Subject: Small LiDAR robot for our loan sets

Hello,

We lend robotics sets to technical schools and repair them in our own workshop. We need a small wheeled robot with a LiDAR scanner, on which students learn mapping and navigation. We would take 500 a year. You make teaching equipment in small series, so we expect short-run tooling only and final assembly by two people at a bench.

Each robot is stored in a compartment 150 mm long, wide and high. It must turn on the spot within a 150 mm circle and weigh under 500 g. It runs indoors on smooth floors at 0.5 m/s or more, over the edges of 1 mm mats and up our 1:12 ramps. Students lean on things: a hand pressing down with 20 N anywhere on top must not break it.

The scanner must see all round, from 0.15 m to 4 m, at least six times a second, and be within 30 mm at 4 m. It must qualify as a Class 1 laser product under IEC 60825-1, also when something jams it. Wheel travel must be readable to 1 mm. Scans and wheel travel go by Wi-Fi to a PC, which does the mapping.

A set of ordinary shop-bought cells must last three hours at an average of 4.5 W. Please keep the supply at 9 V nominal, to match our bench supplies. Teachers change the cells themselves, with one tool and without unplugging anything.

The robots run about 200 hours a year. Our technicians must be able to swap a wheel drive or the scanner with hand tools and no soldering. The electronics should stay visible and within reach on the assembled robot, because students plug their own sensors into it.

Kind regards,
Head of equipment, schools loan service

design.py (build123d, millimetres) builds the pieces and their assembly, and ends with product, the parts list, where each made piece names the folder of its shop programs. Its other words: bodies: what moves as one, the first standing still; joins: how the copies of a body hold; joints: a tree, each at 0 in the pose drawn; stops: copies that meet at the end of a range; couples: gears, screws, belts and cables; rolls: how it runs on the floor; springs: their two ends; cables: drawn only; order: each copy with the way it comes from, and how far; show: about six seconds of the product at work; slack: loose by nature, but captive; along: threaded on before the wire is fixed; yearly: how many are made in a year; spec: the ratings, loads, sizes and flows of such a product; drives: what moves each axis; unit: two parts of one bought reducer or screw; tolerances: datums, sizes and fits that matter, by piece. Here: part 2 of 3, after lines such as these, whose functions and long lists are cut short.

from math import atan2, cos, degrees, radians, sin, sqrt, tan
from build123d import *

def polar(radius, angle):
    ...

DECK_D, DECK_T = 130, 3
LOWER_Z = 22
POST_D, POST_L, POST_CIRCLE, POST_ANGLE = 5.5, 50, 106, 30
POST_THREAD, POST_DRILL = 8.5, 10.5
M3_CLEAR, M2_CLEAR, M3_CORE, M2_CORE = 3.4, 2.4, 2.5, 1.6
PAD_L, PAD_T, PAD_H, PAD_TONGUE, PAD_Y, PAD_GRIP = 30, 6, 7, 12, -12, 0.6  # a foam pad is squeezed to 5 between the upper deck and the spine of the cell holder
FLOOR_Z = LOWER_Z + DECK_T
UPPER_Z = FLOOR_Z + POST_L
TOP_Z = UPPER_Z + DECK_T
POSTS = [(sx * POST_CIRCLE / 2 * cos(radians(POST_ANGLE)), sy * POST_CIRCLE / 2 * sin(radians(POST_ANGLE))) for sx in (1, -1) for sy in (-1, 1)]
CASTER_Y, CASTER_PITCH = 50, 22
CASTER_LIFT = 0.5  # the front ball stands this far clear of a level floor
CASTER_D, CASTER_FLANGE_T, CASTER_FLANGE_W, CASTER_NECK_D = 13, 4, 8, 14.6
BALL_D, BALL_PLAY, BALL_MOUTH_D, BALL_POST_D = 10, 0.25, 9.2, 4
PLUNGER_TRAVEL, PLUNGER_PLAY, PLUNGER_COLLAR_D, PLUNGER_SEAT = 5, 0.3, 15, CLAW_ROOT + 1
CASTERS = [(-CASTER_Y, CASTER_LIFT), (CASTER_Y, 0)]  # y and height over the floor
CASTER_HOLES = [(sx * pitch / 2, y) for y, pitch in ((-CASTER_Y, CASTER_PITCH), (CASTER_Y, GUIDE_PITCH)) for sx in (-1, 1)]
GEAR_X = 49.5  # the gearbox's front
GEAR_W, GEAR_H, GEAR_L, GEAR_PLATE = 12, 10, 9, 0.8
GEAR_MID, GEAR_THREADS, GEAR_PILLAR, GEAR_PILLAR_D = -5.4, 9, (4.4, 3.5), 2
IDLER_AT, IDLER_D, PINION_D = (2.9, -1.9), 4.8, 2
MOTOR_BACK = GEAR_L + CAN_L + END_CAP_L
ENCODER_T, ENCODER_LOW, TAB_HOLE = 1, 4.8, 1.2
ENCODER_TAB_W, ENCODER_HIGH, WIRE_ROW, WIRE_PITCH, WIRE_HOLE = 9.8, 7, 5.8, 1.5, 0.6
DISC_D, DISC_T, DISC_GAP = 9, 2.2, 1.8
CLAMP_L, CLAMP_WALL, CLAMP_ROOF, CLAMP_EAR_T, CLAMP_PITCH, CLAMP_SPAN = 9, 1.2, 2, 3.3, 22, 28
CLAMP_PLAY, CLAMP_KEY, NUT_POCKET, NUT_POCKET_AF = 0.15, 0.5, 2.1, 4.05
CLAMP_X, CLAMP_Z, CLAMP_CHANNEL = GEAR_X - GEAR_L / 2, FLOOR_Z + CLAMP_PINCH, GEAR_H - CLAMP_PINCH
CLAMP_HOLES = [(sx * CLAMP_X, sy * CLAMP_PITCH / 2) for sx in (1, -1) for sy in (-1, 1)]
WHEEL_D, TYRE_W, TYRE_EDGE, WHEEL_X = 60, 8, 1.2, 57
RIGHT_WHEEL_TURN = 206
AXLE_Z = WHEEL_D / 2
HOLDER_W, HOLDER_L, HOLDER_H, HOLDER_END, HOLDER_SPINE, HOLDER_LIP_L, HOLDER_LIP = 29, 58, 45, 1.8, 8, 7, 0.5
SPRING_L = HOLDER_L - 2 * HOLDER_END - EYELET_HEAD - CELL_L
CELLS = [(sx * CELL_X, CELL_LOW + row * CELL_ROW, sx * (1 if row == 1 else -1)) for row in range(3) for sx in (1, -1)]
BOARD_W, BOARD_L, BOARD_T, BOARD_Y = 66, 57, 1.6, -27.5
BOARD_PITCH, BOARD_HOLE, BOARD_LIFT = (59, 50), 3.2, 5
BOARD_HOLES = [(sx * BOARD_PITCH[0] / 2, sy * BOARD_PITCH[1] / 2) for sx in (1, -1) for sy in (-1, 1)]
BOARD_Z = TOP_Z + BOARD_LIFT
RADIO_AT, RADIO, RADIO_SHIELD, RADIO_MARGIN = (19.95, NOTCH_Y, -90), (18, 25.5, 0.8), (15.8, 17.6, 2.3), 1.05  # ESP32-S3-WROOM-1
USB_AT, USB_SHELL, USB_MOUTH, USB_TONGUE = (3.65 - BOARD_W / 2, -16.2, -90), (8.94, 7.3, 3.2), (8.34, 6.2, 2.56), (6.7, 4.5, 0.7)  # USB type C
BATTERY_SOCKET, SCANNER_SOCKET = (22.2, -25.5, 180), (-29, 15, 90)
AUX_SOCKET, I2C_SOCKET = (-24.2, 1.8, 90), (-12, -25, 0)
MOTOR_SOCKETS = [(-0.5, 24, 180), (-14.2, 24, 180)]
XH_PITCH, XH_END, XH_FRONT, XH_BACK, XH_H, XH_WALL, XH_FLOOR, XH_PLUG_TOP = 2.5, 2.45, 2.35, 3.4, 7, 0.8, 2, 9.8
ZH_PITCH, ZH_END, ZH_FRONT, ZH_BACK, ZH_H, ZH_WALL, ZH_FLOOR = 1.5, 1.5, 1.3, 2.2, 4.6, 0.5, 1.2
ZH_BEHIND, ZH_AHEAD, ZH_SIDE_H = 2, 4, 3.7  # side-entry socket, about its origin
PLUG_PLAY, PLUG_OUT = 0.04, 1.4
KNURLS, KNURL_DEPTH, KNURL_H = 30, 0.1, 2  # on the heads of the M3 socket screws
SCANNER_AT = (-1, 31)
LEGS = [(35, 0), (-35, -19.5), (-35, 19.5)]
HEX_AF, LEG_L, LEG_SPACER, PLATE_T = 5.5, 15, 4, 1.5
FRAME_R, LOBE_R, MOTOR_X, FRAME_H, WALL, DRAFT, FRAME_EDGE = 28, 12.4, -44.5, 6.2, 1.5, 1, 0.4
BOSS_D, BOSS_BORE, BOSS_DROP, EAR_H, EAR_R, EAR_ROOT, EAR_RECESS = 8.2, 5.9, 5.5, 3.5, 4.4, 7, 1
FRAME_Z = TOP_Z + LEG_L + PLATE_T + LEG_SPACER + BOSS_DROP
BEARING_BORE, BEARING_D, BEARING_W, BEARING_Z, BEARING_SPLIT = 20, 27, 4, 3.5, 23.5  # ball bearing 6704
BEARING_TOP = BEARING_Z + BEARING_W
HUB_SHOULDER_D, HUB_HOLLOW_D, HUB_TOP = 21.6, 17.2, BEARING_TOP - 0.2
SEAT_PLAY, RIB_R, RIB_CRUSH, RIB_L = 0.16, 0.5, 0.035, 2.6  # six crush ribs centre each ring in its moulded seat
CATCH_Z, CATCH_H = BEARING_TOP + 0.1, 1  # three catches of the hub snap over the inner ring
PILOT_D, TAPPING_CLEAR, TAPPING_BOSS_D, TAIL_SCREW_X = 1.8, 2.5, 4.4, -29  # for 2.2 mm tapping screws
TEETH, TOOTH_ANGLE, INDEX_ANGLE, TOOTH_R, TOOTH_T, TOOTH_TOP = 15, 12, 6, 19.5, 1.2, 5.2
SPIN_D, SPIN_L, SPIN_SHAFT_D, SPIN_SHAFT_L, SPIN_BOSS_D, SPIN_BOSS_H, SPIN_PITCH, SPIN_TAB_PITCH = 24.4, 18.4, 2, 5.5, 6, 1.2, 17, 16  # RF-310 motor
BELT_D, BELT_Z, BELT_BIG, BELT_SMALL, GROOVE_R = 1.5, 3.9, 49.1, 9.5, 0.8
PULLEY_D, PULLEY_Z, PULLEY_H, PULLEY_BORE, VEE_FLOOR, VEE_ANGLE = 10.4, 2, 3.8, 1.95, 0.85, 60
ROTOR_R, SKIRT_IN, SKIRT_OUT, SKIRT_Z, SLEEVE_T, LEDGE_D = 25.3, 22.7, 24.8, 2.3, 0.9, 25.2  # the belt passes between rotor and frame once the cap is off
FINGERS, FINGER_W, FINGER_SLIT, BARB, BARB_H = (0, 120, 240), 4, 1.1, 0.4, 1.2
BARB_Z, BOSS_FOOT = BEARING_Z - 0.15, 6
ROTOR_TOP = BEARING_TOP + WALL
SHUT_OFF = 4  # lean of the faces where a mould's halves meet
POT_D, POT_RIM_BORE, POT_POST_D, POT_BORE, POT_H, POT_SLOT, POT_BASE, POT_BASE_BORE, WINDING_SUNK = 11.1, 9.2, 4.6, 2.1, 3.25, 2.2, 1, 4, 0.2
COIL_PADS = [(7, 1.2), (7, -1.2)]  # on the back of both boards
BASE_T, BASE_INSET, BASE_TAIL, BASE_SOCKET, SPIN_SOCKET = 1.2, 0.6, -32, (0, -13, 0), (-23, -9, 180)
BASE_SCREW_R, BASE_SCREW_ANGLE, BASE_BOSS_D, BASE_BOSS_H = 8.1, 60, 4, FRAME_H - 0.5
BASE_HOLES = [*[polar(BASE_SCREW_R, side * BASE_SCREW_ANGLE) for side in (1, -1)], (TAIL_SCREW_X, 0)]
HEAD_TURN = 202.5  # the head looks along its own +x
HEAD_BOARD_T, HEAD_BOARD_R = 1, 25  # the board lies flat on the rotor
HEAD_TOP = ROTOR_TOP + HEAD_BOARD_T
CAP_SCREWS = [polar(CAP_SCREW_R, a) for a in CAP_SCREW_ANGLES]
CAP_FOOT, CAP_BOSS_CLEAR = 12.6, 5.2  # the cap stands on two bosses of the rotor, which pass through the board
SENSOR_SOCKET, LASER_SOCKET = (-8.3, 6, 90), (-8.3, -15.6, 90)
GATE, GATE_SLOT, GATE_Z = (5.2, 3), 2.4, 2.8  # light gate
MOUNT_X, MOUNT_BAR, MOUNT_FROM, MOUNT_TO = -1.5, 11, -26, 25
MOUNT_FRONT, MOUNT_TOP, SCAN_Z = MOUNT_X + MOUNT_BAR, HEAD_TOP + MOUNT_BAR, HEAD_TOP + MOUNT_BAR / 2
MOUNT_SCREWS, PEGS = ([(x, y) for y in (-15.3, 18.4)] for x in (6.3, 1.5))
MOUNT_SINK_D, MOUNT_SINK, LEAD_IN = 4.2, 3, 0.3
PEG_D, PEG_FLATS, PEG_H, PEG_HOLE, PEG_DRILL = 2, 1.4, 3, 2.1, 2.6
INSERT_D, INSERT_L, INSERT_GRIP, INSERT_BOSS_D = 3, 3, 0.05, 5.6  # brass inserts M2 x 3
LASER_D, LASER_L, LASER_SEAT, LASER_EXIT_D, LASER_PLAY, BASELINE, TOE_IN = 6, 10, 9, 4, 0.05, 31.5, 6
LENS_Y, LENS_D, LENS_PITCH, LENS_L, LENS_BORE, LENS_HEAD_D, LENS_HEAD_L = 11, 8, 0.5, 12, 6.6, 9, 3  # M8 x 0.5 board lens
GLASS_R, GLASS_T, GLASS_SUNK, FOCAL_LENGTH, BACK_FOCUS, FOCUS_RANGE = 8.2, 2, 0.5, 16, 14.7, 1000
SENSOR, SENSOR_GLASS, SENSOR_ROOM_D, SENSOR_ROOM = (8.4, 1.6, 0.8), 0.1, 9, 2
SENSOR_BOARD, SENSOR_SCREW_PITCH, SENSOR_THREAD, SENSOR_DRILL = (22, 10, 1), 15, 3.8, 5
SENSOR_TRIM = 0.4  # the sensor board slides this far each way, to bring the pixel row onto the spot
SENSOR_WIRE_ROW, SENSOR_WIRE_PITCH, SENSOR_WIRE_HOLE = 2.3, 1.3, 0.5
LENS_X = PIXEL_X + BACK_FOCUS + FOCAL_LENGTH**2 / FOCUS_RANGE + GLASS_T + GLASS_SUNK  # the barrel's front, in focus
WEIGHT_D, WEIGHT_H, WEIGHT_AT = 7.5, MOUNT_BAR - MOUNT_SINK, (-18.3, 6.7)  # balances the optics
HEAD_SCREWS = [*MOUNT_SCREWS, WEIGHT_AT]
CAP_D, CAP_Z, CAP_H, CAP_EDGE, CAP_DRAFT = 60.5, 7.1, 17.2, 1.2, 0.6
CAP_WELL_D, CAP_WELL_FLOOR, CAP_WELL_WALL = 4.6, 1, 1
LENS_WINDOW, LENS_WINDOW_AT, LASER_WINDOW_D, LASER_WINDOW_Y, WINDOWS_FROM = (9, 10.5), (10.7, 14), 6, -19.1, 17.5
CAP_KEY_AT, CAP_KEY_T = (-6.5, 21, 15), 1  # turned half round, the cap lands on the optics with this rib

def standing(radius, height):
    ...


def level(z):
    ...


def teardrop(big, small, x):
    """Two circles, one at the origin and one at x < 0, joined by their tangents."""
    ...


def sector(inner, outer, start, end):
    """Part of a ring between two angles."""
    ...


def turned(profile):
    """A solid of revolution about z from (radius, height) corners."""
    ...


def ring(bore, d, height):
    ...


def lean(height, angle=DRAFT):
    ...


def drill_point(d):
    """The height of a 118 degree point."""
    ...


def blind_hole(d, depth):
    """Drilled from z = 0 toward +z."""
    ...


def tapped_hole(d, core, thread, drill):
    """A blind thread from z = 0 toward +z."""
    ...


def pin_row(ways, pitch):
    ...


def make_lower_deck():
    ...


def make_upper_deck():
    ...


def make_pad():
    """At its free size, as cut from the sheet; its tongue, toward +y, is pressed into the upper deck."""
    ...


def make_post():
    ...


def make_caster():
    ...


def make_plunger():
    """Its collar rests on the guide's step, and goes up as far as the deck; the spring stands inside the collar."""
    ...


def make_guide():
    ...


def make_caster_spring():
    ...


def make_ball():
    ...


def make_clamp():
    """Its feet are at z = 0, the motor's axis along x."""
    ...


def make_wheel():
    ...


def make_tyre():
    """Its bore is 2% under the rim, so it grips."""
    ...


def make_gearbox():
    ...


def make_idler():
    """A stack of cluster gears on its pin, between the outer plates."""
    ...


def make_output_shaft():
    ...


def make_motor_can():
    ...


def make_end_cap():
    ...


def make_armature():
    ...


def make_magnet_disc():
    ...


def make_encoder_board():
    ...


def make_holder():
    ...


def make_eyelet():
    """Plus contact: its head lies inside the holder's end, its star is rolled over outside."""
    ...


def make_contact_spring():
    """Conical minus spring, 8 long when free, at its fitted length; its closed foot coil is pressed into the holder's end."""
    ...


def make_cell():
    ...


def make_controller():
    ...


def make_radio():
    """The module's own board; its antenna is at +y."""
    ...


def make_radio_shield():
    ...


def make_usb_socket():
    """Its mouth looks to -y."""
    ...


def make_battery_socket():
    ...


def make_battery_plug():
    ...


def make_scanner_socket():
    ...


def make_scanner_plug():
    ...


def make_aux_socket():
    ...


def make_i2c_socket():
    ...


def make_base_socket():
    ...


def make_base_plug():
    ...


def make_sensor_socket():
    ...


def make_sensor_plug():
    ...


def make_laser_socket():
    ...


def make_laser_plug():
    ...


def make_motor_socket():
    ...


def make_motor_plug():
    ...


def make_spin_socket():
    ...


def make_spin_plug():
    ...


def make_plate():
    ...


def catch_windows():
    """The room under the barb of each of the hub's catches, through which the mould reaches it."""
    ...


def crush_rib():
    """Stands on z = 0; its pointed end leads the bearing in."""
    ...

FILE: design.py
def make_frame():
    seat = (BEARING_BORE - SEAT_PLAY) / 2
    with BuildPart() as frame:
        extrude(teardrop(FRAME_R, LOBE_R, MOTOR_X), amount=FRAME_H, taper=DRAFT)
        # the pocket for rotor, belt and pulley; its wall steps round the two side bosses
        with BuildPart(mode=Mode.SUBTRACT):
            with BuildSketch(level(WALL)):
                add(teardrop(FRAME_R - WALL - 0.1, LOBE_R - WALL - 0.1, MOTOR_X))
            extrude(amount=FRAME_H, taper=-DRAFT)
            with Locations(*LEGS[1:]):
                Cone(EAR_R + WALL, EAR_R + WALL - lean(FRAME_H), FRAME_H, align=(Align.CENTER, Align.CENTER, Align.MIN), mode=Mode.SUBTRACT)
        with Locations(*[(x, y, EAR_H) for x, y in LEGS[1:]]):
            Cone(EAR_R, EAR_R + lean(FRAME_H), FRAME_H, align=(Align.CENTER, Align.CENTER, Align.MIN), mode=Mode.SUBTRACT)
        fillet(frame.edges().group_by(Axis.Z)[-1], FRAME_EDGE)
        # the long ear opposite the motor
        root = FRAME_R - WALL + 0.2
        with BuildSketch() as ear:
            with Locations(Location((root - 3, 0), 180)):
                add(teardrop(EAR_ROOT + 1, EAR_R, root - 3 - LEGS[0][0]))
        ear_body = extrude(amount=EAR_H, taper=DRAFT, mode=Mode.PRIVATE)
        add(ear_body.fillet(FRAME_EDGE, ear_body.edges().group_by(Axis.Z)[-1]) - standing(root + 0.4, EAR_H))
        with BuildSketch(level(EAR_H)):
            offset(ear.sketch, amount=-1.1)
            Circle(FRAME_R + 0.1, mode=Mode.SUBTRACT)
        extrude(amount=-EAR_RECESS, mode=Mode.SUBTRACT)
        # leg bosses, counterbored for M3 socket screws
        r, well = BOSS_D / 2, BOSS_BORE / 2
        with Locations(*LEGS):
            boss = turned([(0, -BOSS_DROP), (r - lean(BOSS_DROP), -BOSS_DROP), (r, 0), (r - lean(EAR_H), EAR_H), (0, EAR_H)])
            rims = boss.edges().filter_by(GeomType.CIRCLE).group_by(Axis.Z)
            add(boss.fillet(FRAME_EDGE, rims[0] + rims[-1]))
            add(turned([(0, -BOSS_DROP), (M3_CLEAR / 2, -BOSS_DROP), (M3_CLEAR / 2, WALL - BOSS_DROP), (well - 0.1, WALL - BOSS_DROP), (well + 0.05, EAR_H), (0, EAR_H)]), mode=Mode.SUBTRACT)
        # hub with the seat of the 6704 bearing's inner ring
        add(turned([(0, 0), (HUB_SHOULDER_D / 2 + 0.1, 0), (HUB_SHOULDER_D / 2, BEARING_Z), (seat, BEARING_Z), (seat, HUB_TOP - 1), (seat - 0.35, HUB_TOP), (0, HUB_TOP)]))
        with Locations((0, 0, BEARING_Z)), PolarLocations(BEARING_BORE / 2 + RIB_CRUSH - RIB_R, 6, FINGERS[0] + 30):
            add(crush_rib())
        # three catches snap over the inner ring; a window under each lets the mould form its barb
        half, top, crest = degrees(FINGER_W / 2 / seat), CATCH_Z + CATCH_H, BEARING_BORE / 2 + BARB
        barb = turned([(0, BEARING_Z), (seat - 0.06, BEARING_Z), (seat - 0.06, CATCH_Z), (crest, CATCH_Z), (crest, CATCH_Z + 0.15), (seat - 0.06, top), (0, top)])
        for a in FINGERS:
            add(barb & extrude(sector(seat - 2, crest + 1, a - half, a + half), amount=top, dir=(0, 0, 1), mode=Mode.PRIVATE))
            with BuildSketch(level(WALL)):
                for side in (1, -1):
                    with PolarLocations(seat, 1, a + side * (half + degrees((FINGER_SLIT / 2 - 0.1) / seat))):
                        Rectangle(3 * WALL, FINGER_SLIT)
            extrude(amount=top, taper=-DRAFT, mode=Mode.SUBTRACT)
        add(catch_windows(), mode=Mode.SUBTRACT)
        # the hub is hollow for the rotary transformer, but for two bosses of the base board
        with BuildSketch():
            Circle(HUB_HOLLOW_D / 2)
        extrude(amount=top, taper=-DRAFT, mode=Mode.SUBTRACT)
        with BuildPart():
            with Locations(*BASE_HOLES[:2]):
                Cone(BASE_BOSS_D / 2 + lean(BASE_BOSS_H), BASE_BOSS_D / 2, BASE_BOSS_H, align=(Align.CENTER, Align.CENTER, Align.MIN))
            add(standing(seat - 0.5, BASE_BOSS_H), mode=Mode.INTERSECT)
        # angle teeth for the light gate; the first is the narrow index
        with BuildSketch(level(WALL)):
            with PolarLocations(TOOTH_R, TEETH - 1, 360 / TEETH, 360 - 360 / TEETH):
                Rectangle(TOOTH_T, TOOTH_R * radians(TOOTH_ANGLE))
            with PolarLocations(TOOTH_R, 1, (TOOTH_ANGLE - INDEX_ANGLE) / 2):
                Rectangle(TOOTH_T, TOOTH_R * radians(INDEX_ANGLE))
        extrude(amount=TOOTH_TOP - WALL, taper=DRAFT)
        with Locations((TAIL_SCREW_X, 0)):
            Cone(TAPPING_BOSS_D / 2 + 0.1, TAPPING_BOSS_D / 2, BASE_BOSS_H, align=(Align.CENTER, Align.CENTER, Align.MIN))
        with Locations(*BASE_HOLES):
            Cone(PILOT_D / 2 + 0.03, PILOT_D / 2 - 0.04, BASE_BOSS_H, align=(Align.CENTER, Align.CENTER, Align.MIN), mode=Mode.SUBTRACT)
        # face of the RF-310 motor
        with Locations((MOTOR_X, 0)):
            Hole(SPIN_BOSS_D / 2 + 0.05)
            with GridLocations(0, SPIN_PITCH, 1, 2):
                Hole(1.1)
    return frame.part


def make_scanner_motor():
    r = SPIN_D / 2
    with BuildPart() as motor:
        add(turned([(0, -SPIN_L - 0.8), (3, -SPIN_L - 0.8), (3, -SPIN_L), (r - 0.3, -SPIN_L), (r, 0.3 - SPIN_L), (r, -0.7), (r - 0.7, 0),
                    (SPIN_BOSS_D / 2, 0), (SPIN_BOSS_D / 2, SPIN_BOSS_H), (0, SPIN_BOSS_H)]))
        with Locations((0, 0, SPIN_BOSS_H)):
            Hole(SPIN_SHAFT_D / 2 + 0.02, SPIN_L)
        with Locations((0, 0, 2 - SPIN_L)):
            add(standing(8.3, SPIN_L - 5.5), mode=Mode.SUBTRACT)
        with GridLocations(0, SPIN_PITCH, 1, 2):
            Hole(1, 3)
        with Locations(*[(x, 0, -SPIN_L - 1) for x in (-SPIN_TAB_PITCH / 2, SPIN_TAB_PITCH / 2)]):
            Box(0.3, 1.6, 2)
    return motor.part


def make_scanner_armature():
    # the knurl that holds the pulley is drawn plain
    r, foot = SPIN_SHAFT_D / 2, SPIN_BOSS_H - SPIN_L
    with BuildPart() as armature:
        add(turned([(0, foot), (r, foot), (r, foot + 1), (2, foot + 1), (2, foot + 4), (8, foot + 4), (8, -4.5), (2, -4.5), (2, -3.55), (r, -3.55),
                    (r, SPIN_SHAFT_L - 0.2), (r - 0.2, SPIN_SHAFT_L), (0, SPIN_SHAFT_L)]))
    return armature.part


def make_pulley():
    with BuildPart() as pulley:
        add(standing(PULLEY_D / 2, PULLEY_H))
        with BuildSketch(Plane.XZ):
            with Locations(((BELT_SMALL - BELT_D) / 2, BELT_Z - PULLEY_Z)):
                flank = VEE_FLOOR / 2 + lean(2, VEE_ANGLE / 2)
                Polygon((0, -VEE_FLOOR / 2), (2, -flank), (2, flank), (0, VEE_FLOOR / 2), align=None)
        revolve(axis=Axis.Z, mode=Mode.SUBTRACT)
        Hole(PULLEY_BORE / 2)
        chamfer(pulley.edges().group_by(Axis.Z)[0].sort_by(SortBy.RADIUS)[0], 0.3)
    return pulley.part


def make_belt():
    path = teardrop(BELT_BIG / 2, BELT_SMALL / 2, MOTOR_X).outer_wire()
    with BuildPart() as belt:
        with BuildSketch(Plane(path @ 0, z_dir=path % 0)):
            Circle(BELT_D / 2)
        sweep(path=path)
    return belt.part


def make_inner_ring():
    return ring(BEARING_BORE, BEARING_SPLIT - 1, BEARING_W)


def make_outer_ring():
    """With its balls and shields, which stand back from the faces."""
    inner, land, r = (BEARING_SPLIT - 1) / 2 + 0.03, LEDGE_D / 2 - 0.2, BEARING_D / 2
    with BuildPart() as outer:
        add(turned([(inner, 0.3), (land, 0.3), (land, 0), (r - 0.1, 0), (r, 0.1), (r, BEARING_W - 0.1), (r - 0.1, BEARING_W), (land, BEARING_W), (land, BEARING_W - 0.3), (inner, BEARING_W - 0.3)]))
    return outer.part


def make_coil():
    """Half a pot core with its winding, on its base; the light passes through its bore, the leads through a slot in its rim."""
    top = POT_BASE + POT_H
    with BuildPart() as coil:
        add(turned([(POT_BASE_BORE / 2, 0), (POT_D / 2, 0), (POT_D / 2, top), (POT_RIM_BORE / 2, top), (POT_RIM_BORE / 2, top - WINDING_SUNK), (POT_POST_D / 2, top - WINDING_SUNK),
                    (POT_POST_D / 2, top), (POT_BORE / 2, top), (POT_BORE / 2, POT_BASE), (POT_BASE_BORE / 2, POT_BASE)]))
        with BuildSketch(level(POT_BASE)):
            Rectangle(POT_D + 1, POT_SLOT)
            Circle(POT_RIM_BORE / 2, mode=Mode.SUBTRACT)
        extrude(amount=POT_H, mode=Mode.SUBTRACT)
    return coil.part


def base_outline():
    with BuildSketch(mode=Mode.PRIVATE) as shape:
        add(teardrop(FRAME_R - BASE_INSET, LOBE_R - BASE_INSET, MOTOR_X))
        with Locations((BASE_TAIL, 0)):
            Rectangle(DECK_D, DECK_D, align=(Align.MAX, Align.CENTER), mode=Mode.SUBTRACT)
        with Locations(*LEGS[1:]):
            Circle(BOSS_D / 2 + 1.5, mode=Mode.SUBTRACT)
    return shape.sketch


def make_base_board():
    with BuildPart() as board:
        extrude(base_outline(), amount=BASE_T, dir=(0, 0, 1))
        with Locations(*BASE_HOLES):
            Hole(TAPPING_CLEAR / 2)
    return board.part


# ================================================================ scanner head; it looks along +x
def finger_windows():
    """The room over each finger's barb, through which the mould reaches it."""
    bore = (BEARING_D + SEAT_PLAY) / 2
    half, top = degrees(FINGER_W / 2 / bore), ROTOR_TOP
    room = turned([(0, BARB_Z), (bore + 0.06, BARB_Z), (bore + 0.06 + lean(top - BARB_Z), top), (0, top)])
    pin = lambda a: sector(bore - 2, bore + 1, a - half, a + half).moved(Pos(0, 0, BARB_Z))
    return [room & extrude(pin(a), amount=top - BARB_Z, dir=(0, 0, 1), taper=-SHUT_OFF, mode=Mode.PRIVATE) for a in FINGERS]


def make_rotor():
    bore, groove = (BEARING_D + SEAT_PLAY) / 2, BELT_BIG / 2 - BELT_D / 2 + GROOVE_R
    sleeve, foot = bore + SLEEVE_T, BEARING_Z - BARB_H
    with BuildPart() as rotor:
        with BuildSketch(Plane.XZ):
            Polygon((LEDGE_D / 2, BEARING_TOP), (bore, BEARING_TOP), (bore, BEARING_Z + 1.2), (bore + 0.1, foot), (sleeve, foot), (sleeve + 0.15, BEARING_TOP),
                    (SKIRT_IN - 0.15, BEARING_TOP), (SKIRT_IN, SKIRT_Z), (SKIRT_OUT, SKIRT_Z), (SKIRT_OUT, BEARING_TOP - 0.1), (ROTOR_R, BEARING_TOP), (ROTOR_R - 0.05, ROTOR_TOP),
                    (LEDGE_D / 2, ROTOR_TOP), align=None)
            with Locations((groove + 1, BELT_Z)):
                SlotCenterToCenter(2, 2 * GROOVE_R, mode=Mode.SUBTRACT)
        revolve(axis=Axis.Z)
        # three fingers catch the 6704 bearing's outer ring; a window over each lets the mould form its barb
        half = degrees(FINGER_W / 2 / bore)
        barb = turned([(bore - BARB, BARB_Z), (bore - BARB, BARB_Z - 0.25), (bore + 0.1, foot), (bore + 0.5, foot), (bore + 0.5, BARB_Z)])
        add(finger_windows(), mode=Mode.SUBTRACT)
        for a in FINGERS:
            add(barb & extrude(sector(bore - 1, sleeve, a - half, a + half), amount=BEARING_TOP, dir=(0, 0, 1), mode=Mode.PRIVATE))
            for side in (1, -1):
                with BuildSketch():
                    with PolarLocations(bore + SLEEVE_T / 2, 1, a + side * (half + degrees((FINGER_SLIT / 2 - 0.1) / bore))):
                        Rectangle(3 * SLEEVE_T, FINGER_SLIT + 2 * lean(BEARING_TOP))
                extrude(amount=BEARING_TOP, taper=DRAFT, mode=Mode.SUBTRACT)
                with Locations((0, 0, BEARING_TOP)), PolarLocations(BEARING_D / 2 - RIB_CRUSH + RIB_R, 1, a + side * 30):
                    add(crush_rib(), rotation=(180, 0, 0))
        # bosses under the floor; a web ties the outer ones to the skirt
        with BuildSketch(level(BOSS_FOOT)):
            for places, d in ((CAP_SCREWS, TAPPING_BOSS_D), (HEAD_SCREWS, INSERT_BOSS_D)):
                for x, y in places:
                    reach = SKIRT_IN + 0.3 - Vector(x, y).length
                    with Locations(Location((x, y), degrees(atan2(y, x)))):
                        Circle(d / 2)
                        if reach < d:
                            Rectangle(reach, 2 * WALL, align=(Align.MIN, Align.CENTER))
        extrude(amount=BEARING_TOP - BOSS_FOOT)
        with Locations(*[(x, y, ROTOR_TOP) for x, y in HEAD_SCREWS]):
            Hole((INSERT_D - INSERT_GRIP) / 2)
        # the cap's two bosses
        with Locations(*[(x, y, ROTOR_TOP) for x, y in CAP_SCREWS]):
            Cone(TAPPING_BOSS_D / 2 + 0.1, TAPPING_BOSS_D / 2, CAP_FOOT - ROTOR_TOP, align=(Align.CENTER, Align.CENTER, Align.MIN))
        with Locations(*[(x, y, BOSS_FOOT) for x, y in CAP_SCREWS]):
            Cone(PILOT_D / 2 - 0.04, PILOT_D / 2 + 0.03, CAP_FOOT - BOSS_FOOT, align=(Align.CENTER, Align.CENTER, Align.MIN), mode=Mode.SUBTRACT)
        # two pegs locate board and optics; flats on the second take up the error of their pitch
        peg = turned([(0, 0), (PEG_D / 2, 0), (PEG_D / 2, PEG_H - 2 * LEAD_IN), (PEG_D / 2 - LEAD_IN, PEG_H), (0, PEG_H)])
        for place, across in zip(PEGS, (2 * PEG_D, PEG_FLATS)):
            add(Pos(*place, ROTOR_TOP) * (peg & Box(2 * PEG_D, across, 2 * PEG_H, mode=Mode.PRIVATE)))
        with Locations((-TOOTH_R, 0, ROTOR_TOP)):
            Box(GATE[0] + 0.6, GATE[1] + 0.6, 2 * WALL, mode=Mode.SUBTRACT)
    return rotor.part


def head_board_outline():
    with BuildSketch(mode=Mode.PRIVATE) as shape:
        Circle(HEAD_BOARD_R)
    return shape.sketch


def make_head_board():
    with BuildPart() as board:
        extrude(head_board_outline(), amount=HEAD_BOARD_T)
        for places, d in ((CAP_SCREWS, CAP_BOSS_CLEAR), (HEAD_SCREWS, M2_CLEAR), (PEGS, PEG_HOLE)):
            with Locations(*places):
                Hole(d / 2)
    return board.part


LENS_AXIS = Plane((MOUNT_FRONT, LENS_Y, SCAN_Z), x_dir=(0, 1, 0), z_dir=(1, 0, 0))
LASER_AXIS = Plane((MOUNT_FRONT, LENS_Y - BASELINE, SCAN_Z), x_dir=(0, 0, 1), z_dir=(*polar(1, TOE_IN), 0))
SENSOR_SEAT = LENS_AXIS.offset(-MOUNT_BAR)
SENSOR_SCREWS = [(x, 0) for x in pin_row(2, SENSOR_SCREW_PITCH)]


def make_optics_mount():
    r, exit_r = LASER_D / 2, LASER_EXIT_D / 2
    with BuildPart() as mount:
        with Locations((MOUNT_X, MOUNT_FROM, HEAD_TOP)):
            Box(MOUNT_BAR, MOUNT_TO - MOUNT_FROM, MOUNT_BAR, align=Align.MIN)
        # the lens's thread runs through to the sensor's room, which the sensor board shuts against daylight
        with Locations(LENS_AXIS):
            CounterSinkHole(LENS_D / 2, LENS_D / 2 + LEAD_IN, counter_sink_angle=90)
        with Locations(SENSOR_SEAT):
            add(blind_hole(SENSOR_ROOM_D, SENSOR_ROOM), mode=Mode.SUBTRACT)
            with Locations(*SENSOR_SCREWS):
                add(tapped_hole(2, M2_CORE, SENSOR_THREAD, SENSOR_DRILL), mode=Mode.SUBTRACT)
        # the laser's bore, with a lead-in and a shoulder
        with Locations(LASER_AXIS):
            add(turned([(0, 1), (r + LEAD_IN + 1, 1), (r, -LEAD_IN), (r, -LASER_SEAT), (exit_r, -LASER_SEAT - drill_point(LASER_D - LASER_EXIT_D)), (exit_r, -MOUNT_BAR - 1), (0, -MOUNT_BAR - 1)]), mode=Mode.SUBTRACT)
        with Locations(*[(x, y, MOUNT_TOP) for x, y in MOUNT_SCREWS]):
            CounterBoreHole(M2_CLEAR / 2, MOUNT_SINK_D / 2, MOUNT_SINK)
        with Locations(*[(x, y, HEAD_TOP) for x, y in PEGS]):
            add(blind_hole(PEG_HOLE, PEG_DRILL), mode=Mode.SUBTRACT)
    return mount.part


def make_lens():
    """Its front is z = 0. It is screwed in until the spot is sharp, and then locked with glue."""
    r, bore, head, glass = LENS_D / 2, LENS_BORE / 2, LENS_HEAD_D / 2, -GLASS_SUNK - GLASS_T
    rim = sqrt(GLASS_R**2 - bore**2) - GLASS_R - GLASS_SUNK
    with BuildPart() as lens:
        with BuildSketch(Plane.XZ):
            with BuildLine():
                Polyline((0, -GLASS_SUNK), (0, glass), (bore, glass), (bore, -LENS_L), (r - LEAD_IN, -LENS_L), (r, LEAD_IN - LENS_L), (r, -LENS_HEAD_L), (head, -LENS_HEAD_L), (head, 0), (bore, 0), (bore, rim))
                RadiusArc((bore, rim), (0, -GLASS_SUNK), -GLASS_R)
            make_face()
        revolve(axis=Axis.Z)
    return lens.part


def make_laser():
    """Its back is z = 0."""
    with BuildPart() as laser:
        add(standing((LASER_D - LASER_PLAY) / 2, LASER_L))
        with Locations((0, 0, LASER_L)):
            Hole(1.5, 1)
    return laser.part


def sensor_outline():
    with BuildSketch(mode=Mode.PRIVATE) as shape:
        RectangleRounded(*SENSOR_BOARD[:2], 1)
    return shape.sketch


def make_sensor_board():
    with BuildPart() as board:
        extrude(sensor_outline(), amount=SENSOR_BOARD[2])
        with Locations(*SENSOR_SCREWS):
            Hole(1 + SENSOR_TRIM)
        with Locations(*[(x, SENSOR_WIRE_ROW) for x in pin_row(5, SENSOR_WIRE_PITCH)]):
            Hole(SENSOR_WIRE_HOLE / 2)
    return board.part


def make_line_sensor():
    with BuildPart() as sensor:
        Box(*SENSOR, align=(Align.CENTER, Align.CENTER, Align.MIN))
    return sensor.part


def make_weight():
    return ring(M2_CLEAR, WEIGHT_D, WEIGHT_H)


def make_gate():
    with BuildPart() as gate:
        Box(*GATE, ROTOR_TOP - GATE_Z, align=(Align.CENTER, Align.CENTER, Align.MIN))
        Box(GATE_SLOT, GATE[1], 2 * (TOOTH_TOP + 1 - GATE_Z), mode=Mode.SUBTRACT)
    return gate.part


def cap_windows():
    with BuildSketch(Plane.YZ, mode=Mode.PRIVATE) as windows:
        with Locations(LENS_WINDOW_AT):
            RectangleRounded(*LENS_WINDOW, 3)
        with Locations((LASER_WINDOW_Y, SCAN_Z)):
            Circle(LASER_WINDOW_D / 2)
    return windows.sketch.moved(Pos(WINDOWS_FROM, 0, 0))


def make_cap():
    r, top, well = CAP_D / 2, CAP_Z + CAP_H, CAP_WELL_D / 2
    with BuildPart() as cap:
        with BuildSketch(Plane.XZ) as section:
            Polygon((0, top - WALL), (r - WALL - lean(CAP_H - WALL, CAP_DRAFT), top - WALL), (r - WALL, CAP_Z), (r, CAP_Z), (r - lean(CAP_H, CAP_DRAFT), top), (0, top), align=None)
            fillet(section.vertices().filter_by(lambda v: v.X > 0 and v.Y == top), CAP_EDGE)
            fillet(section.vertices().filter_by(lambda v: v.X > 0 and abs(v.Y - top + WALL) < 0.01), 0.5)
        revolve(axis=Axis.Z)
        # screw wells; they stand on the rotor's bosses
        seat, slope = CAP_FOOT + CAP_WELL_FLOOR, lean(top - CAP_FOOT, CAP_DRAFT)
        with Locations(*CAP_SCREWS):
            add(turned([(0, CAP_FOOT), (well + CAP_WELL_WALL - slope, CAP_FOOT), (well + CAP_WELL_WALL, top - 1), (0, top - 1)]))
            add(turned([(0, CAP_FOOT), (TAPPING_CLEAR / 2, CAP_FOOT), (TAPPING_CLEAR / 2, seat), (well - slope, seat), (well, top - 0.2), (well + 0.2, top), (0, top)]), mode=Mode.SUBTRACT)
        # key rib
        x, y, z = CAP_KEY_AT
        with BuildSketch(level(top - WALL)):
            with Locations((x, y)):
                Rectangle(CAP_KEY_T, sqrt((r - WALL / 2) ** 2 - x**2) - y, align=(Align.CENTER, Align.MIN))
        extrude(amount=top - WALL - z, dir=(0, 0, -1), taper=CAP_DRAFT)
        extrude(cap_windows(), amount=r, dir=(1, 0, 0), mode=Mode.SUBTRACT)
    return cap.part


# ================================================================ standard fasteners
def socket_screw(d, length, head_d, key, knurls=0):
    with BuildPart() as screw:
        add(turned([(0, -length), (0.38 * d, -length), (d / 2, 0.12 * d - length), (d / 2, 0), (head_d / 2, 0), (head_d / 2, 0.9 * d), (head_d / 2 - 0.1 * d, d), (0, d)]))
        with BuildSketch(level(d)):
            RegularPolygon(key / 2, 6, major_radius=False)
        extrude(amount=-0.55 * d, mode=Mode.SUBTRACT)
        if knurls:
            with BuildSketch():
                with PolarLocations(head_d / 2, knurls):
                    Polygon((-KNURL_DEPTH, 0), (KNURL_DEPTH, -2 * KNURL_DEPTH), (KNURL_DEPTH, 2 * KNURL_DEPTH), align=None)
            extrude(amount=KNURL_H, mode=Mode.SUBTRACT)
    return screw.part


def pan_screw(d, length, head_d, head_h, point):
    with BuildPart() as screw:
        add(turned([(0, -length), (d / 2 - point / 2, -length), (d / 2, point - length), (d / 2, 0), (head_d / 2, 0), (head_d / 2, 0.5 * head_h), (0.32 * head_d, head_h), (0, head_h)]))
        with Locations((0, 0, head_h)):
            Box(d, 0.5, head_h, mode=Mode.SUBTRACT)
            Box(0.5, d, head_h, mode=Mode.SUBTRACT)
    return screw.part


def hexagon(af, height, bore):
    with BuildPart() as part:
        with BuildSketch():
            RegularPolygon(af / 2, 6, major_radius=False)
        extrude(amount=height)
        add(turned([(bore / 2, 0), (af / 2, 0), (0.6 * af, 0.06 * af), (0.6 * af, height - 0.06 * af), (af / 2, height), (bore / 2, height)]), mode=Mode.INTERSECT)
    return part.part


def make_deck_screw():
    return socket_screw(3, 10, 5.5, 2.5, KNURLS)


def make_board_screw():
    return socket_screw(3, 12, 5.5, 2.5, KNURLS)


def make_frame_screw():
    return socket_screw(3, 14, 5.5, 2.5, KNURLS)


def make_insert():
    with BuildPart() as insert:
        Cylinder(INSERT_D / 2, INSERT_L, align=(Align.CENTER, Align.CENTER, Align.MAX))
        Hole(1)
    return insert.part


def make_mount_screw():
    return socket_screw(2, 12, 3.8, 1.5)


def make_clamp_screw():
    return socket_screw(2, 6, 3.8, 1.5)


def make_small_screw():
    return pan_screw(2, 4, 4, 1.6, 0.24)


def make_tapping_screw():
    return pan_screw(2.2, 6.5, 4.2, 1.8, 1.76)


def make_nut():
    return hexagon(5.5, 2.4, 3)


def make_clamp_nut():
    return hexagon(4, 1.6, 2)


def make_board_spacer():
    return hexagon(HEX_AF, BOARD_LIFT, 3.2)


def make_leg():
    return hexagon(HEX_AF, LEG_L, 3)


def make_leg_spacer():
    return hexagon(HEX_AF, LEG_SPACER, 3.2)


# ================================================================ where things stand
DOWN = (180, 0, 0)
DRIVES = [Plane((side * GEAR_X, 0, AXLE_Z), x_dir=(0, side, 0), z_dir=(side, 0, 0)).location for side in (1, -1)]  # left, right
AXLES = [DRIVES[0], DRIVES[1] * Rot(0, 0, RIGHT_WHEEL_TURN)]
ENCODERS = [drive * Location((0, 0, -MOTOR_BACK), (0, 180, 0)) for drive in DRIVES]
SCANNER = Pos(*SCANNER_AT, FRAME_Z)
HEAD = SCANNER * Rot(0, 0, HEAD_TURN)
BASE = SCANNER * Rot(*DOWN)
BASE_PLUG, SPIN_PLUG = (BASE * Location((x, y, BASE_T), (0, 0, turn)) for x, y, turn in (BASE_SOCKET, SPIN_SOCKET))
SENSOR_PLUG, LASER_PLUG = (HEAD * Location((x, y, HEAD_TOP), (0, 0, turn)) for x, y, turn in (SENSOR_SOCKET, LASER_SOCKET))
SENSOR_BACK = HEAD * SENSOR_SEAT.offset(-SENSOR_BOARD[2]).location
LASER_BACK = HEAD * LASER_AXIS.offset(-LASER_SEAT).location
# each cell's axis, from its minus end's wall toward its plus end
CELL_AXES = [Plane((x, -way * (HOLDER_L / 2 - HOLDER_END), FLOOR_Z + z), z_dir=(0, way, 0)).location for x, z, way in CELLS]


def on_board(x, y, turn):
    return Location((x, y + BOARD_Y, BOARD_Z + BOARD_T), (0, 0, turn))


if __name__ == "__main__":
    post, caster, ball, clamp, pad = make_post(), make_caster(), make_ball(), make_clamp(), make_pad()
    plunger, guide, caster_spring = make_plunger(), make_guide(), make_caster_spring()
    wheel, tyre = make_wheel(), make_tyre()
    gearbox, idler, output_shaft = make_gearbox(), make_idler(), make_output_shaft()
    motor_can, end_cap, armature = make_motor_can(), make_end_cap(), make_armature()
    magnet_disc, encoder_board = make_magnet_disc(), make_encoder_board()
    motor_socket, motor_plug = make_motor_socket(), make_motor_plug()
    eyelet, contact_spring, cell = make_eyelet(), make_contact_spring(), make_cell()
    deck_screw, board_screw, frame_screw, mount_screw = make_deck_screw(), make_board_screw(), make_frame_screw(), make_mount_screw()
    clamp_screw, small_screw, tapping_screw = make_clamp_screw(), make_small_screw(), make_tapping_screw()
    nut, clamp_nut, insert = make_nut(), make_clamp_nut(), make_insert()
    board_spacer, leg, leg_spacer = make_board_spacer(), make_leg(), make_leg_spacer()
    lower_deck, upper_deck, holder, controller = make_lower_deck(), make_upper_deck(), make_holder(), make_controller()
    radio, radio_shield, usb_socket = make_radio(), make_radio_shield(), make_usb_socket()
    battery_socket, battery_plug = make_battery_socket(), make_battery_plug()
    scanner_socket, scanner_plug = make_scanner_socket(), make_scanner_plug()
    aux_socket, i2c_socket, base_socket, base_plug = make_aux_socket(), make_i2c_socket(), make_base_socket(), make_base_plug()
    spin_socket, spin_plug = make_spin_socket(), make_spin_plug()
    sensor_socket, sensor_plug, laser_socket, laser_plug = make_sensor_socket(), make_sensor_plug(), make_laser_socket(), make_laser_plug()
    plate, frame, base_board, sensor_board = make_plate(), make_frame(), make_base_board(), make_sensor_board()
    scanner_motor, scanner_armature, pulley, belt = make_scanner_motor(), make_scanner_armature(), make_pulley(), make_belt()
    inner_ring, outer_ring, coil = make_inner_ring(), make_outer_ring(), make_coil()
    rotor, head_board, optics_mount, cap = make_rotor(), make_head_board(), make_optics_mount(), make_cap()
    lens, laser, line_sensor, gate, weight = make_lens(), make_laser(), make_line_sensor(), make_gate(), make_weight()
    assembly = Compound(children=[
        Location((0, 0, LOWER_Z)) * lower_deck,  # Lower deck-1

        Location((0, 0, UPPER_Z)) * upper_deck,  # Upper deck-1
        *[Location((x, y, FLOOR_Z)) * post for x, y in POSTS],  # Deck post
        *[Location((x, y, LOWER_Z), DOWN) * deck_screw for x, y in POSTS],  # Lower deck screw
        *[Location((x, y, TOP_Z)) * deck_screw for x, y in POSTS],  # Upper deck screw
        Plane((-PAD_T / 2, PAD_Y, (FLOOR_Z + HOLDER_H + UPPER_Z + PAD_H) / 2), x_dir=(0, 1, 0), z_dir=(1, 0, 0)).location * pad,  # Cell pad-1
        Location((0, -CASTER_Y, CASTER_LIFT)) * caster,  # Caster holder-1
        Location((0, CASTER_Y, 0)) * plunger,  # Caster plunger-1
        Location((0, CASTER_Y, 0)) * guide,  # Caster guide-1
        Location((0, CASTER_Y, PLUNGER_SEAT)) * caster_spring,  # Caster spring-1
        *[Location((0, y, lift + BALL_D / 2)) * ball for y, lift in CASTERS],  # Caster ball
        *[Location((x, y, LOWER_Z - CASTER_FLANGE_T), DOWN) * deck_screw for x, y in CASTER_HOLES],  # Caster screw
        *[Location((x, y, FLOOR_Z)) * nut for x, y in CASTER_HOLES],  # Caster nut
        *[drive * gearbox for drive in DRIVES],  # Gearbox
        *[drive * Pos(side * IDLER_AT[0], side * IDLER_AT[1], 0) * idler for drive in DRIVES for side in (1, -1)],  # Gearbox idler
        *[axle * output_shaft for axle in AXLES],  # Output shaft
        *[drive * motor_can for drive in DRIVES],  # Wheel motor
        *[drive * end_cap for drive in DRIVES],  # Wheel motor end cap
        *[drive * armature for drive in DRIVES],  # Wheel motor rotor
        *[encoder * encoder_board for encoder in ENCODERS],  # Encoder board
        *[encoder * Pos(0, 0, ENCODER_T + DISC_GAP) * magnet_disc for encoder in ENCODERS],  # Encoder magnet
        *[Location((side * CLAMP_X, 0, CLAMP_Z)) * clamp for side in (1, -1)],  # Motor clamp
        *[Location((x, y, LOWER_Z), DOWN) * clamp_screw for x, y in CLAMP_HOLES],  # Clamp screw
        *[Location((x, y, CLAMP_Z + CLAMP_EAR_T - NUT_POCKET)) * clamp_nut for x, y in CLAMP_HOLES],  # Clamp nut
        *[axle * Pos(0, 0, WHEEL_X - GEAR_X) * wheel for axle in AXLES],  # Wheel
        *[axle * Pos(0, 0, WHEEL_X - GEAR_X) * tyre for axle in AXLES],  # Tyre
        Location((0, 0, FLOOR_Z)) * holder,  # Cell holder-1
        *[axis * contact_spring for axis in CELL_AXES],  # Holder spring
        *[axis * Pos(0, 0, HOLDER_L - 2 * HOLDER_END) * eyelet for axis in CELL_AXES],  # Holder eyelet
        *[axis * Pos(0, 0, SPRING_L) * cell for axis in CELL_AXES],  # Cell
        Location((0, BOARD_Y, BOARD_Z)) * controller,  # Controller board-1
        *[Location((x, y + BOARD_Y, TOP_Z)) * board_spacer for x, y in BOARD_HOLES],  # Board spacer
        *[on_board(x, y, 0) * board_screw for x, y in BOARD_HOLES],  # Board screw
        *[Location((x, y + BOARD_Y, UPPER_Z), DOWN) * nut for x, y in BOARD_HOLES],  # Board nut
        on_board(*RADIO_AT) * radio,  # Radio module-1
        on_board(*RADIO_AT) * radio_shield,  # Radio shield-1
        on_board(*USB_AT) * usb_socket,  # USB socket-1
        on_board(*BATTERY_SOCKET) * battery_socket,  # Battery socket-1
        on_board(*BATTERY_SOCKET) * battery_plug,  # Battery plug-1
        on_board(*SCANNER_SOCKET) * scanner_socket,  # Scanner socket-1
        on_board(*SCANNER_SOCKET) * scanner_plug,  # Scanner plug-1
        on_board(*AUX_SOCKET) * aux_socket,  # Expansion socket-1
        on_board(*I2C_SOCKET) * i2c_socket,  # I2C socket-1
        *[on_board(*place) * motor_socket for place in MOTOR_SOCKETS],  # Drive socket
        *[on_board(*place) * motor_plug for place in MOTOR_SOCKETS],  # Drive plug
        *[SCANNER * Pos(x, y, TOP_Z - FRAME_Z) * leg for x, y in LEGS],  # Scanner leg
        *[SCANNER * Location((x, y, UPPER_Z - FRAME_Z), DOWN) * deck_screw for x, y in LEGS],  # Leg screw
        SCANNER * Pos(0, 0, TOP_Z + LEG_L - FRAME_Z) * plate,  # Scanner plate-1
        *[SCANNER * Pos(x, y, -BOSS_DROP - LEG_SPACER) * leg_spacer for x, y in LEGS],  # Leg spacer
        *[SCANNER * Pos(x, y, WALL - BOSS_DROP) * frame_screw for x, y in LEGS],  # Frame screw
        SCANNER * frame,  # Scanner frame-1
        BASE * base_board,  # Base board-1
        *[BASE * Pos(x, y, BASE_T) * tapping_screw for x, y in BASE_HOLES],  # Base board screw
        BASE_PLUG * base_socket,  # Base socket-1
        BASE_PLUG * base_plug,  # Base plug-1
        SPIN_PLUG * spin_socket,  # Motor socket-1
        SPIN_PLUG * spin_plug,  # Motor plug-1
        SCANNER * Pos(MOTOR_X, 0, 0) * scanner_motor,  # Scanner motor-1
        SCANNER * Pos(MOTOR_X, 0, 0) * scanner_armature,  # Scanner motor rotor-1
        *[SCANNER * Pos(MOTOR_X, side * SPIN_PITCH / 2, WALL) * small_screw for side in (1, -1)],  # Motor screw
        SCANNER * Pos(MOTOR_X, 0, PULLEY_Z) * pulley,  # Pulley-1
        SCANNER * Pos(0, 0, BELT_Z) * belt,  # Belt-1
        SCANNER * Pos(0, 0, BEARING_Z) * inner_ring,  # Bearing inner ring-1
        SCANNER * Pos(0, 0, BEARING_Z) * outer_ring,  # Bearing outer ring-1
        SCANNER * coil,  # Primary coil-1
        HEAD * rotor,  # Scanner rotor-1
        *[HEAD * Pos(x, y, ROTOR_TOP) * insert for x, y in HEAD_SCREWS],  # Head insert
        HEAD * Pos(0, 0, ROTOR_TOP) * head_board,  # Head board-1
        HEAD * Location((0, 0, ROTOR_TOP), DOWN) * coil,  # Secondary coil-1
        HEAD * Pos(-TOOTH_R, 0, GATE_Z) * gate,  # Light gate-1
        SENSOR_PLUG * sensor_socket,  # Sensor socket-1
        SENSOR_PLUG * sensor_plug,  # Sensor plug-1
        LASER_PLUG * laser_socket,  # Laser socket-1
        LASER_PLUG * laser_plug,  # Laser plug-1
        HEAD * optics_mount,  # Optics mount-1
        HEAD * LENS_AXIS.offset(LENS_X - MOUNT_FRONT).location * lens,  # Lens-1
        LASER_BACK * laser,  # Laser-1
        SENSOR_BACK * sensor_board,  # Sensor board-1
        HEAD * SENSOR_SEAT.location * line_sensor,  # Line sensor-1
        *[SENSOR_BACK * Location((x, y, 0), DOWN) * small_screw for x, y in SENSOR_SCREWS],  # Sensor screw
        HEAD * Pos(*WEIGHT_AT, HEAD_TOP) * weight,  # Balance weight-1
        *[HEAD * Pos(x, y, MOUNT_TOP - MOUNT_SINK) * mount_screw for x, y in HEAD_SCREWS],  # Head screw
        HEAD * cap,  # Scanner cap-1
        *[HEAD * Pos(x, y, CAP_FOOT + CAP_WELL_FLOOR) * tapping_screw for x, y in CAP_SCREWS],  # Cap screw
    ])


# ================================================================ leads
def spot(place, x, y, z):
    return tuple((place * Pos(x, y, z)).position)


def lead(d, colour, points, body="chassis"):
    """One wire through the points, smooth at each."""
    p = [Vector(q) for q in points]
    legs = [b - a for a, b in zip(p, p[1:])]
    inner = [(a / a.dot(a) + b / b.dot(b)).normalized() for a, b in zip(legs, legs[1:])]
    mirrored = lambda way, leg: leg * (2 * leg.dot(way) / leg.dot(leg)) - way
    ways = [mirrored(inner[0], legs[0]), *inner, mirrored(inner[-1], legs[-1])] if inner else [legs[0].normalized()] * 2
    return {"d": d, "finish": colour + " plastic", "through": [[body, [round(v, 2) for v in q], [round(v, 3) for v in w]] for q, w in zip(p, ways)]}


def harness(d, colours, route, body="chassis"):
    """Wires side by side. Each station of the route is the middle and the step from one wire to the next."""
    return [lead(d, colour, [Vector(middle) + Vector(step) * k for middle, step in route], body) for colour, k in zip(colours, pin_row(len(colours), 1))]


def drive_harness(side, socket, encoder):
    """Its service loop lies under the upper deck, so that the upper storey can stand behind the robot with nothing unplugged"""
    start, end = Vector(spot(on_board(*socket), 0, -ZH_AHEAD - PLUG_OUT, ZH_SIDE_H / 2)), Vector(spot(encoder, 0, WIRE_ROW, ENCODER_T + 0.4))
    x, row, flat, turned_row = start.X, (ZH_PITCH, 0, 0), (0.9, 0, 0), (0, -0.9 * side, 0)
    lane = x + 3.5
    bend = [(polar(10, a), polar(0.9, a)) for a in (135, 90, 45, 0)]
    loop = [((side * (16 + u), 38 + v, 71 - 0.5 * k), (-du, -side * dv, 0)) for k, ((u, v), (du, dv)) in enumerate(bend)]
    route = [(start, row), (start + Vector(0, 2.5, -0.2), row), ((x + 0.4, 7.8, 84), (1.2, 0, 0)), ((lane, 8.6, 79.5), flat), ((lane, 9, 75.4), flat), ((lane, 13.5, 72.5), flat),
             (((lane + 5 * side) / 2, 24, 72.4), flat), ((5.5 * side, 36, 72), flat), *loop, ((side * 25, 16, 69), (-0.9, 0, 0)), ((side * 22, 5, 65), (-0.7, -0.55 * side, 0)),
             ((side * 20.4, 1.4, 56), turned_row), ((side * 22.6, 0.8, 46), turned_row), (end + Vector(0, 0, 3), (0, -WIRE_PITCH * side, 0)), (end, (0, -WIRE_PITCH * side, 0))]
    return harness(0.8, ("red", "black", "green", "blue", "purple", "black"), route)


def plug_top(place):
    return Vector(spot(place, 0, 0, ZH_H + PLUG_OUT - 1))


def in_head(point):
    """A point or step of the head's own frame, as a step in the robot's."""
    return Vector(point).rotate(Axis.Z, HEAD_TURN)


BATTERY_END = Vector(spot(on_board(*BATTERY_SOCKET), 0, 0, XH_PLUG_TOP - 1))
SCANNER_START = Vector(spot(on_board(*SCANNER_SOCKET), 0, 0, XH_PLUG_TOP - 1))
SCANNER_END = plug_top(BASE_PLUG)
HOLDER_BACK = HOLDER_L / 2
OVER_BOARD = [((14.8, 8.2, 82), (1.5, 0, 0)), ((14.8, 7.6, 90), (1.5, 0, 0)), ((15.3, 0.5, 96.2), (1.5, 0, 0)), ((17.5, -12, 97), (1.5, 0, 0)), ((20, -30, 97.8), (1.5, 0, 0)),
              ((21.8, -46, 98.7), (1.6, 0, 0)), (BATTERY_END + Vector(0, 1.6, 3.6), (2.1, 0, 0)), (BATTERY_END, (XH_PITCH, 0, 0))]
BATTERY_LOOP = [(middle, (1.5, 0, 0)) for middle in ((19, 17.5, 60.5), (21, 24, 65), (22, 34, 61.5), (20.5, 44, 57), (17.5, 51, 62), (14.5, 45, 67),
                                                     (12.5, 30, 71.8), (13.6, 16, 72.3), (14.6, 9.8, 75))]  # service loop
BATTERY_LEADS = [lead(1.3, colour, [*tail, *[Vector(middle) + Vector(step) * k for middle, step in BATTERY_LOOP + OVER_BOARD]]) for colour, k, tail in (
    ("#d0345c", -0.5, [(6.5, HOLDER_BACK, 42), (11.6, 34.4, 42.8), (16.3, 30, 46.2), (16.5, 20, 53.5)]),
    ("black", 0.5, [(5.5, HOLDER_BACK, 44.4), (11, 34.8, 46.4), (16, 30, 50.5), (18.2, 21, 55.5)]))]
SCANNER_LEADS = harness(1.1, ["black"] * 4, [
    (SCANNER_START, (0, XH_PITCH, 0)), (SCANNER_START + Vector(1.2, 0.6, 3.3), (-0.2, 2.1, 0)), ((-23.4, -8.9, 98), (-0.6, 1.3, 0)), ((-16, -0.5, 92.8), (-0.8, 0.8, 0)), ((-5, 7.5, 89.3), (-0.3, 1.1, 0)),
    ((8, 13.5, 85.5), (-0.3, 1.1, 0)), ((18, 15, 83), (-0.4, 1.1, 0)), ((25, 16.2, 82), (-0.5, 1.05, 0)), ((28.6, 18.3, 86.4), (-0.5, 1.05, 0)), ((23.5, 21, 90.4), (-0.2, 1.15, 0)), ((13, 25, 86.5), (0.5, 1.05, 0)),
    ((2, 34, 85.5), (1.15, 0.3, 0)), (SCANNER_END + Vector(0, -2, -9), (1.3, 0, 0)), (SCANNER_END + Vector(0, 0, -3), (ZH_PITCH, 0, 0)), (SCANNER_END, (ZH_PITCH, 0, 0))])
SPIN_LEADS = [lead(0.8, colour, [*[spot(SCANNER, *p) for p in ((tab, -0.8, -SPIN_L - 1.5), (tab + 1 + 3 * k, -4.5 - 2 * k, -SPIN_L - 1.5), (-33.5 - 4.5 * k, -7.5 - 3.5 * k, -SPIN_L + 0.2 - 1.4 * k),
                                                                 (-32.1 - 1.5 * k, -7.5 - 3 * k, -13), (-31.2 - 1.4 * k, -7.8 - 2.4 * k, -8.2), (-27 - k, -6.5 - 2 * k, -4.4))],
                                 *[spot(SPIN_PLUG, (0.5 - k) * ZH_PITCH, -ZH_AHEAD - PLUG_OUT - out, ZH_SIDE_H / 2) for out in (4 + 2 * k, 0)]])
              for k, (colour, tab) in enumerate(zip(("black", "red"), (MOTOR_X + SPIN_TAB_PITCH / 2, MOTOR_X - SPIN_TAB_PITCH / 2)))]
# each coil is glued to its board, centred by a pin through its bore, and soldered there before the board goes in
COIL_LEADS = [lead(0.2, "#b87333", [spot(place, *p) for p in ((POT_RIM_BORE / 2, y / 2, POT_BASE + 1.4), (x - 0.9, 0.7 * y, POT_BASE + 0.6), (x, y, 0))], body)
              for place, body in ((SCANNER, "chassis"), (HEAD * Location((0, 0, ROTOR_TOP), DOWN), "head")) for x, y in COIL_PADS]
SENSOR_START, SENSOR_END, LASER_START, LASER_END = Vector(spot(SENSOR_BACK, 0, SENSOR_WIRE_ROW, 0)), plug_top(SENSOR_PLUG), Vector(spot(LASER_BACK, 0, 0, 0)), plug_top(LASER_PLUG)
HEAD_LEADS = [wire for colours, route in (
    (("white", "yellow", "green", "black", "red"), [(SENSOR_START, SENSOR_WIRE_PITCH), (SENSOR_START + in_head((-1.9, -0.4, 1.5)), SENSOR_WIRE_PITCH), (SENSOR_END + in_head((1.8, 2.3, 6.6)), 1.4),
                                                    (SENSOR_END + in_head((0, 0.3, 4)), ZH_PITCH), (SENSOR_END, ZH_PITCH)]),
    (("red", "black"), [(LASER_START, 1.2), (LASER_START + in_head((-2.6, -0.2, 0.2)), 1.2), (LASER_START + in_head((-5, 1, 3.2)), 1.2), (LASER_END + in_head((1.6, -2.4, 5.2)), 1.4),
                        (LASER_END + in_head((0.1, -0.3, 3)), ZH_PITCH), (LASER_END, ZH_PITCH)]))
    for wire in harness(0.6, colours, [(middle, in_head((0, pitch, 0))) for middle, pitch in route], "head")]


# ================================================================ product
def copies(name, *numbers):
    return [f"{name}-{n}" for n in numbers]


def made(folder, material, finish, **more):
    return {"folder": folder, "material": material, "finish": finish, **more}


def bought(name, material, finish, grams, **more):
    return {"bought": name, "material": material, "finish": finish, "grams": grams, **more}


def tapped(d, pitch, start, end, male=False):
    return {"male": male, "d": d, "pitch": pitch, "from": list(start), "to": list(end)}


def put(names, way=None, travel=25, **more):
    return {"put": names, **({"from": list(way), "travel": travel} if way else {}), **more}


UP, BELOW, SIDES, FOUR, THREE = (0, 0, 1), (0, 0, -1), ((1, 1), (2, -1)), (1, 2, 3, 4), (1, 2, 3)
AHEAD, BEHIND, ALONG_BEAM = ((*polar(1, HEAD_TURN + a), 0) for a in (0, 180, TOE_IN))
GEARMOTOR = "N20 gearmotor with spur gearbox 100:1, rear shaft, 6 V, 200 rpm, 0.4 A stall"
HOLDER = "battery holder 6 x AA, 2 x 3, 58 x 29 x 45, leads, 9 V 3 Ah with lithium cells"
SPIN_MOTOR = "small brushed DC motor RF-310 with knurled shaft and suppression varistor, 6 V, 5000 rpm, 0.32 A stall"
RADIO_MODULE = "Wi-Fi module ESP32-S3-WROOM-1, 3.3 V 0.3 W"
POT_COIL = "wound half of a P 11/7 ferrite pot core on a base, 30 turns, 41 uH"
BEARING = "ball bearing 6704 ZZ, 20 x 27 x 4"
WHITE, BLACK, CREAM, DARK_STEEL = "#f1f1ee plastic", "#1c1e1f plastic", "#e8e2c8 plastic", "blackened steel"


def gearmotor_steps(n, side):
    """The wheel is pressed on before the clamp covers the gearbox: a fork behind the output gear holds the shaft's inner end."""
    unit = [f"{name}-{n}" for name in ("Gearbox", "Output shaft", "Wheel motor", "Wheel motor end cap", "Wheel motor rotor")] + copies("Gearbox idler", 2 * n - 1, 2 * n)
    return [{"group": f"wheel {n}", "steps": [put([f"Wheel-{n}"]), put([f"Tyre-{n}"], (side, 0, 0))]},
            {"group": f"drive {n}", "steps": [put(unit), put([f"@wheel {n}"], (side, 0, 0)), put([f"Encoder board-{n}"], (-side, 0, 0)), put([f"Encoder magnet-{n}"], (-side, 0, 0))]},
            put([f"@drive {n}"], UP), put([f"Motor clamp-{n}"], UP), put(copies("Clamp nut", 2 * n - 1, 2 * n), UP), put(copies("Clamp screw", 2 * n - 1, 2 * n), BELOW)]


product = {
    "name": "Two-deck LiDAR mobile robot for teaching",
    "yearly": 500,
    "pieces": {
        "Lower deck": made("lower_deck", "ABS", WHITE),
        "Upper deck": made("upper_deck", "acetal (POM)", WHITE),
        "Deck post": made("deck_post", "acetal (POM)", WHITE, threads=[tapped(3, 0.5, (0, 0, 0), (0, 0, POST_THREAD)), tapped(3, 0.5, (0, 0, POST_L), (0, 0, POST_L - POST_THREAD))]),
        "Caster holder": made("caster_holder", "PA12", WHITE),
        "Caster plunger": made("caster_plunger", "PA12", WHITE),
        "Caster guide": made("caster_guide", "PA12", WHITE),
        "Caster spring": made("caster_spring", "stainless steel 304", "stainless steel"),
        "Cell pad": made("cell_pad", "foam", "#2a2e30 rubber"),
        "Motor clamp": made("motor_clamp", "ABS", WHITE),
        "Wheel": made("wheel", "ABS", BLACK),
        "Tyre": made("tyre", "silicone", "#2a2e30 rubber"),
        "Controller board": made("controller_board", "FR4", "#12865a plastic"),
        "Encoder board": made("encoder_board", "FR4", "#12865a plastic"),
        "Scanner plate": made("scanner_plate", "acrylic", BLACK),
        "Scanner frame": made("scanner_frame", "ABS", BLACK),
        "Base board": made("base_board", "FR4", BLACK),
        "Pulley": made("pulley", "acetal (POM)", BLACK),
        "Scanner rotor": made("scanner_rotor", "ABS", BLACK),
        "Optics mount": made("optics_mount", "aluminium 6061-T6", "black anodised aluminium", threads=[
            tapped(LENS_D, LENS_PITCH, (MOUNT_FRONT, LENS_Y, SCAN_Z), (MOUNT_X + SENSOR_ROOM, LENS_Y, SCAN_Z)),
            *[tapped(2, 0.4, (MOUNT_X, LENS_Y + y, SCAN_Z), (MOUNT_X + SENSOR_THREAD, LENS_Y + y, SCAN_Z)) for y, _ in SENSOR_SCREWS]]),
        "Sensor board": made("sensor_board", "FR4", BLACK),
        "Head board": made("head_board", "FR4", "#12865a plastic"),
        "Balance weight": made("balance_weight", "brass C360", "brass"),
        "Scanner cap": made("scanner_cap", "ABS", "#0b1f86 plastic"),
        "Caster ball": bought("acetal ball 10 mm", "acetal (POM)", WHITE, 0.7),
        "Gearbox": bought(GEARMOTOR, "brass", "brass", 2.2, threads=[tapped(1.6, 0.35, (x, 0, 0), (x, 0, -GEAR_PLATE)) for x in pin_row(2, GEAR_THREADS)]),
        "Gearbox idler": bought(GEARMOTOR, "steel", "steel", 0.4),
        "Output shaft": bought(GEARMOTOR, "steel", "steel", 0.8),
        "Wheel motor": bought(GEARMOTOR, "steel", "zinc steel", 4.3),
        "Wheel motor end cap": bought(GEARMOTOR, "PA6", BLACK, 0.3),
        "Wheel motor rotor": bought(GEARMOTOR, "steel", "steel", 1.8),
        "Encoder magnet": bought("six-pole encoder magnet disc 9 x 2.2, bore 1", "bonded ferrite", "#2e2826 plastic", 0.5),
        "Cell holder": bought(HOLDER, "PP", BLACK, 13),
        "Holder spring": bought(HOLDER, "spring steel", "nickel", 0.25),
        "Holder eyelet": bought(HOLDER, "brass", "nickel", 0.2),
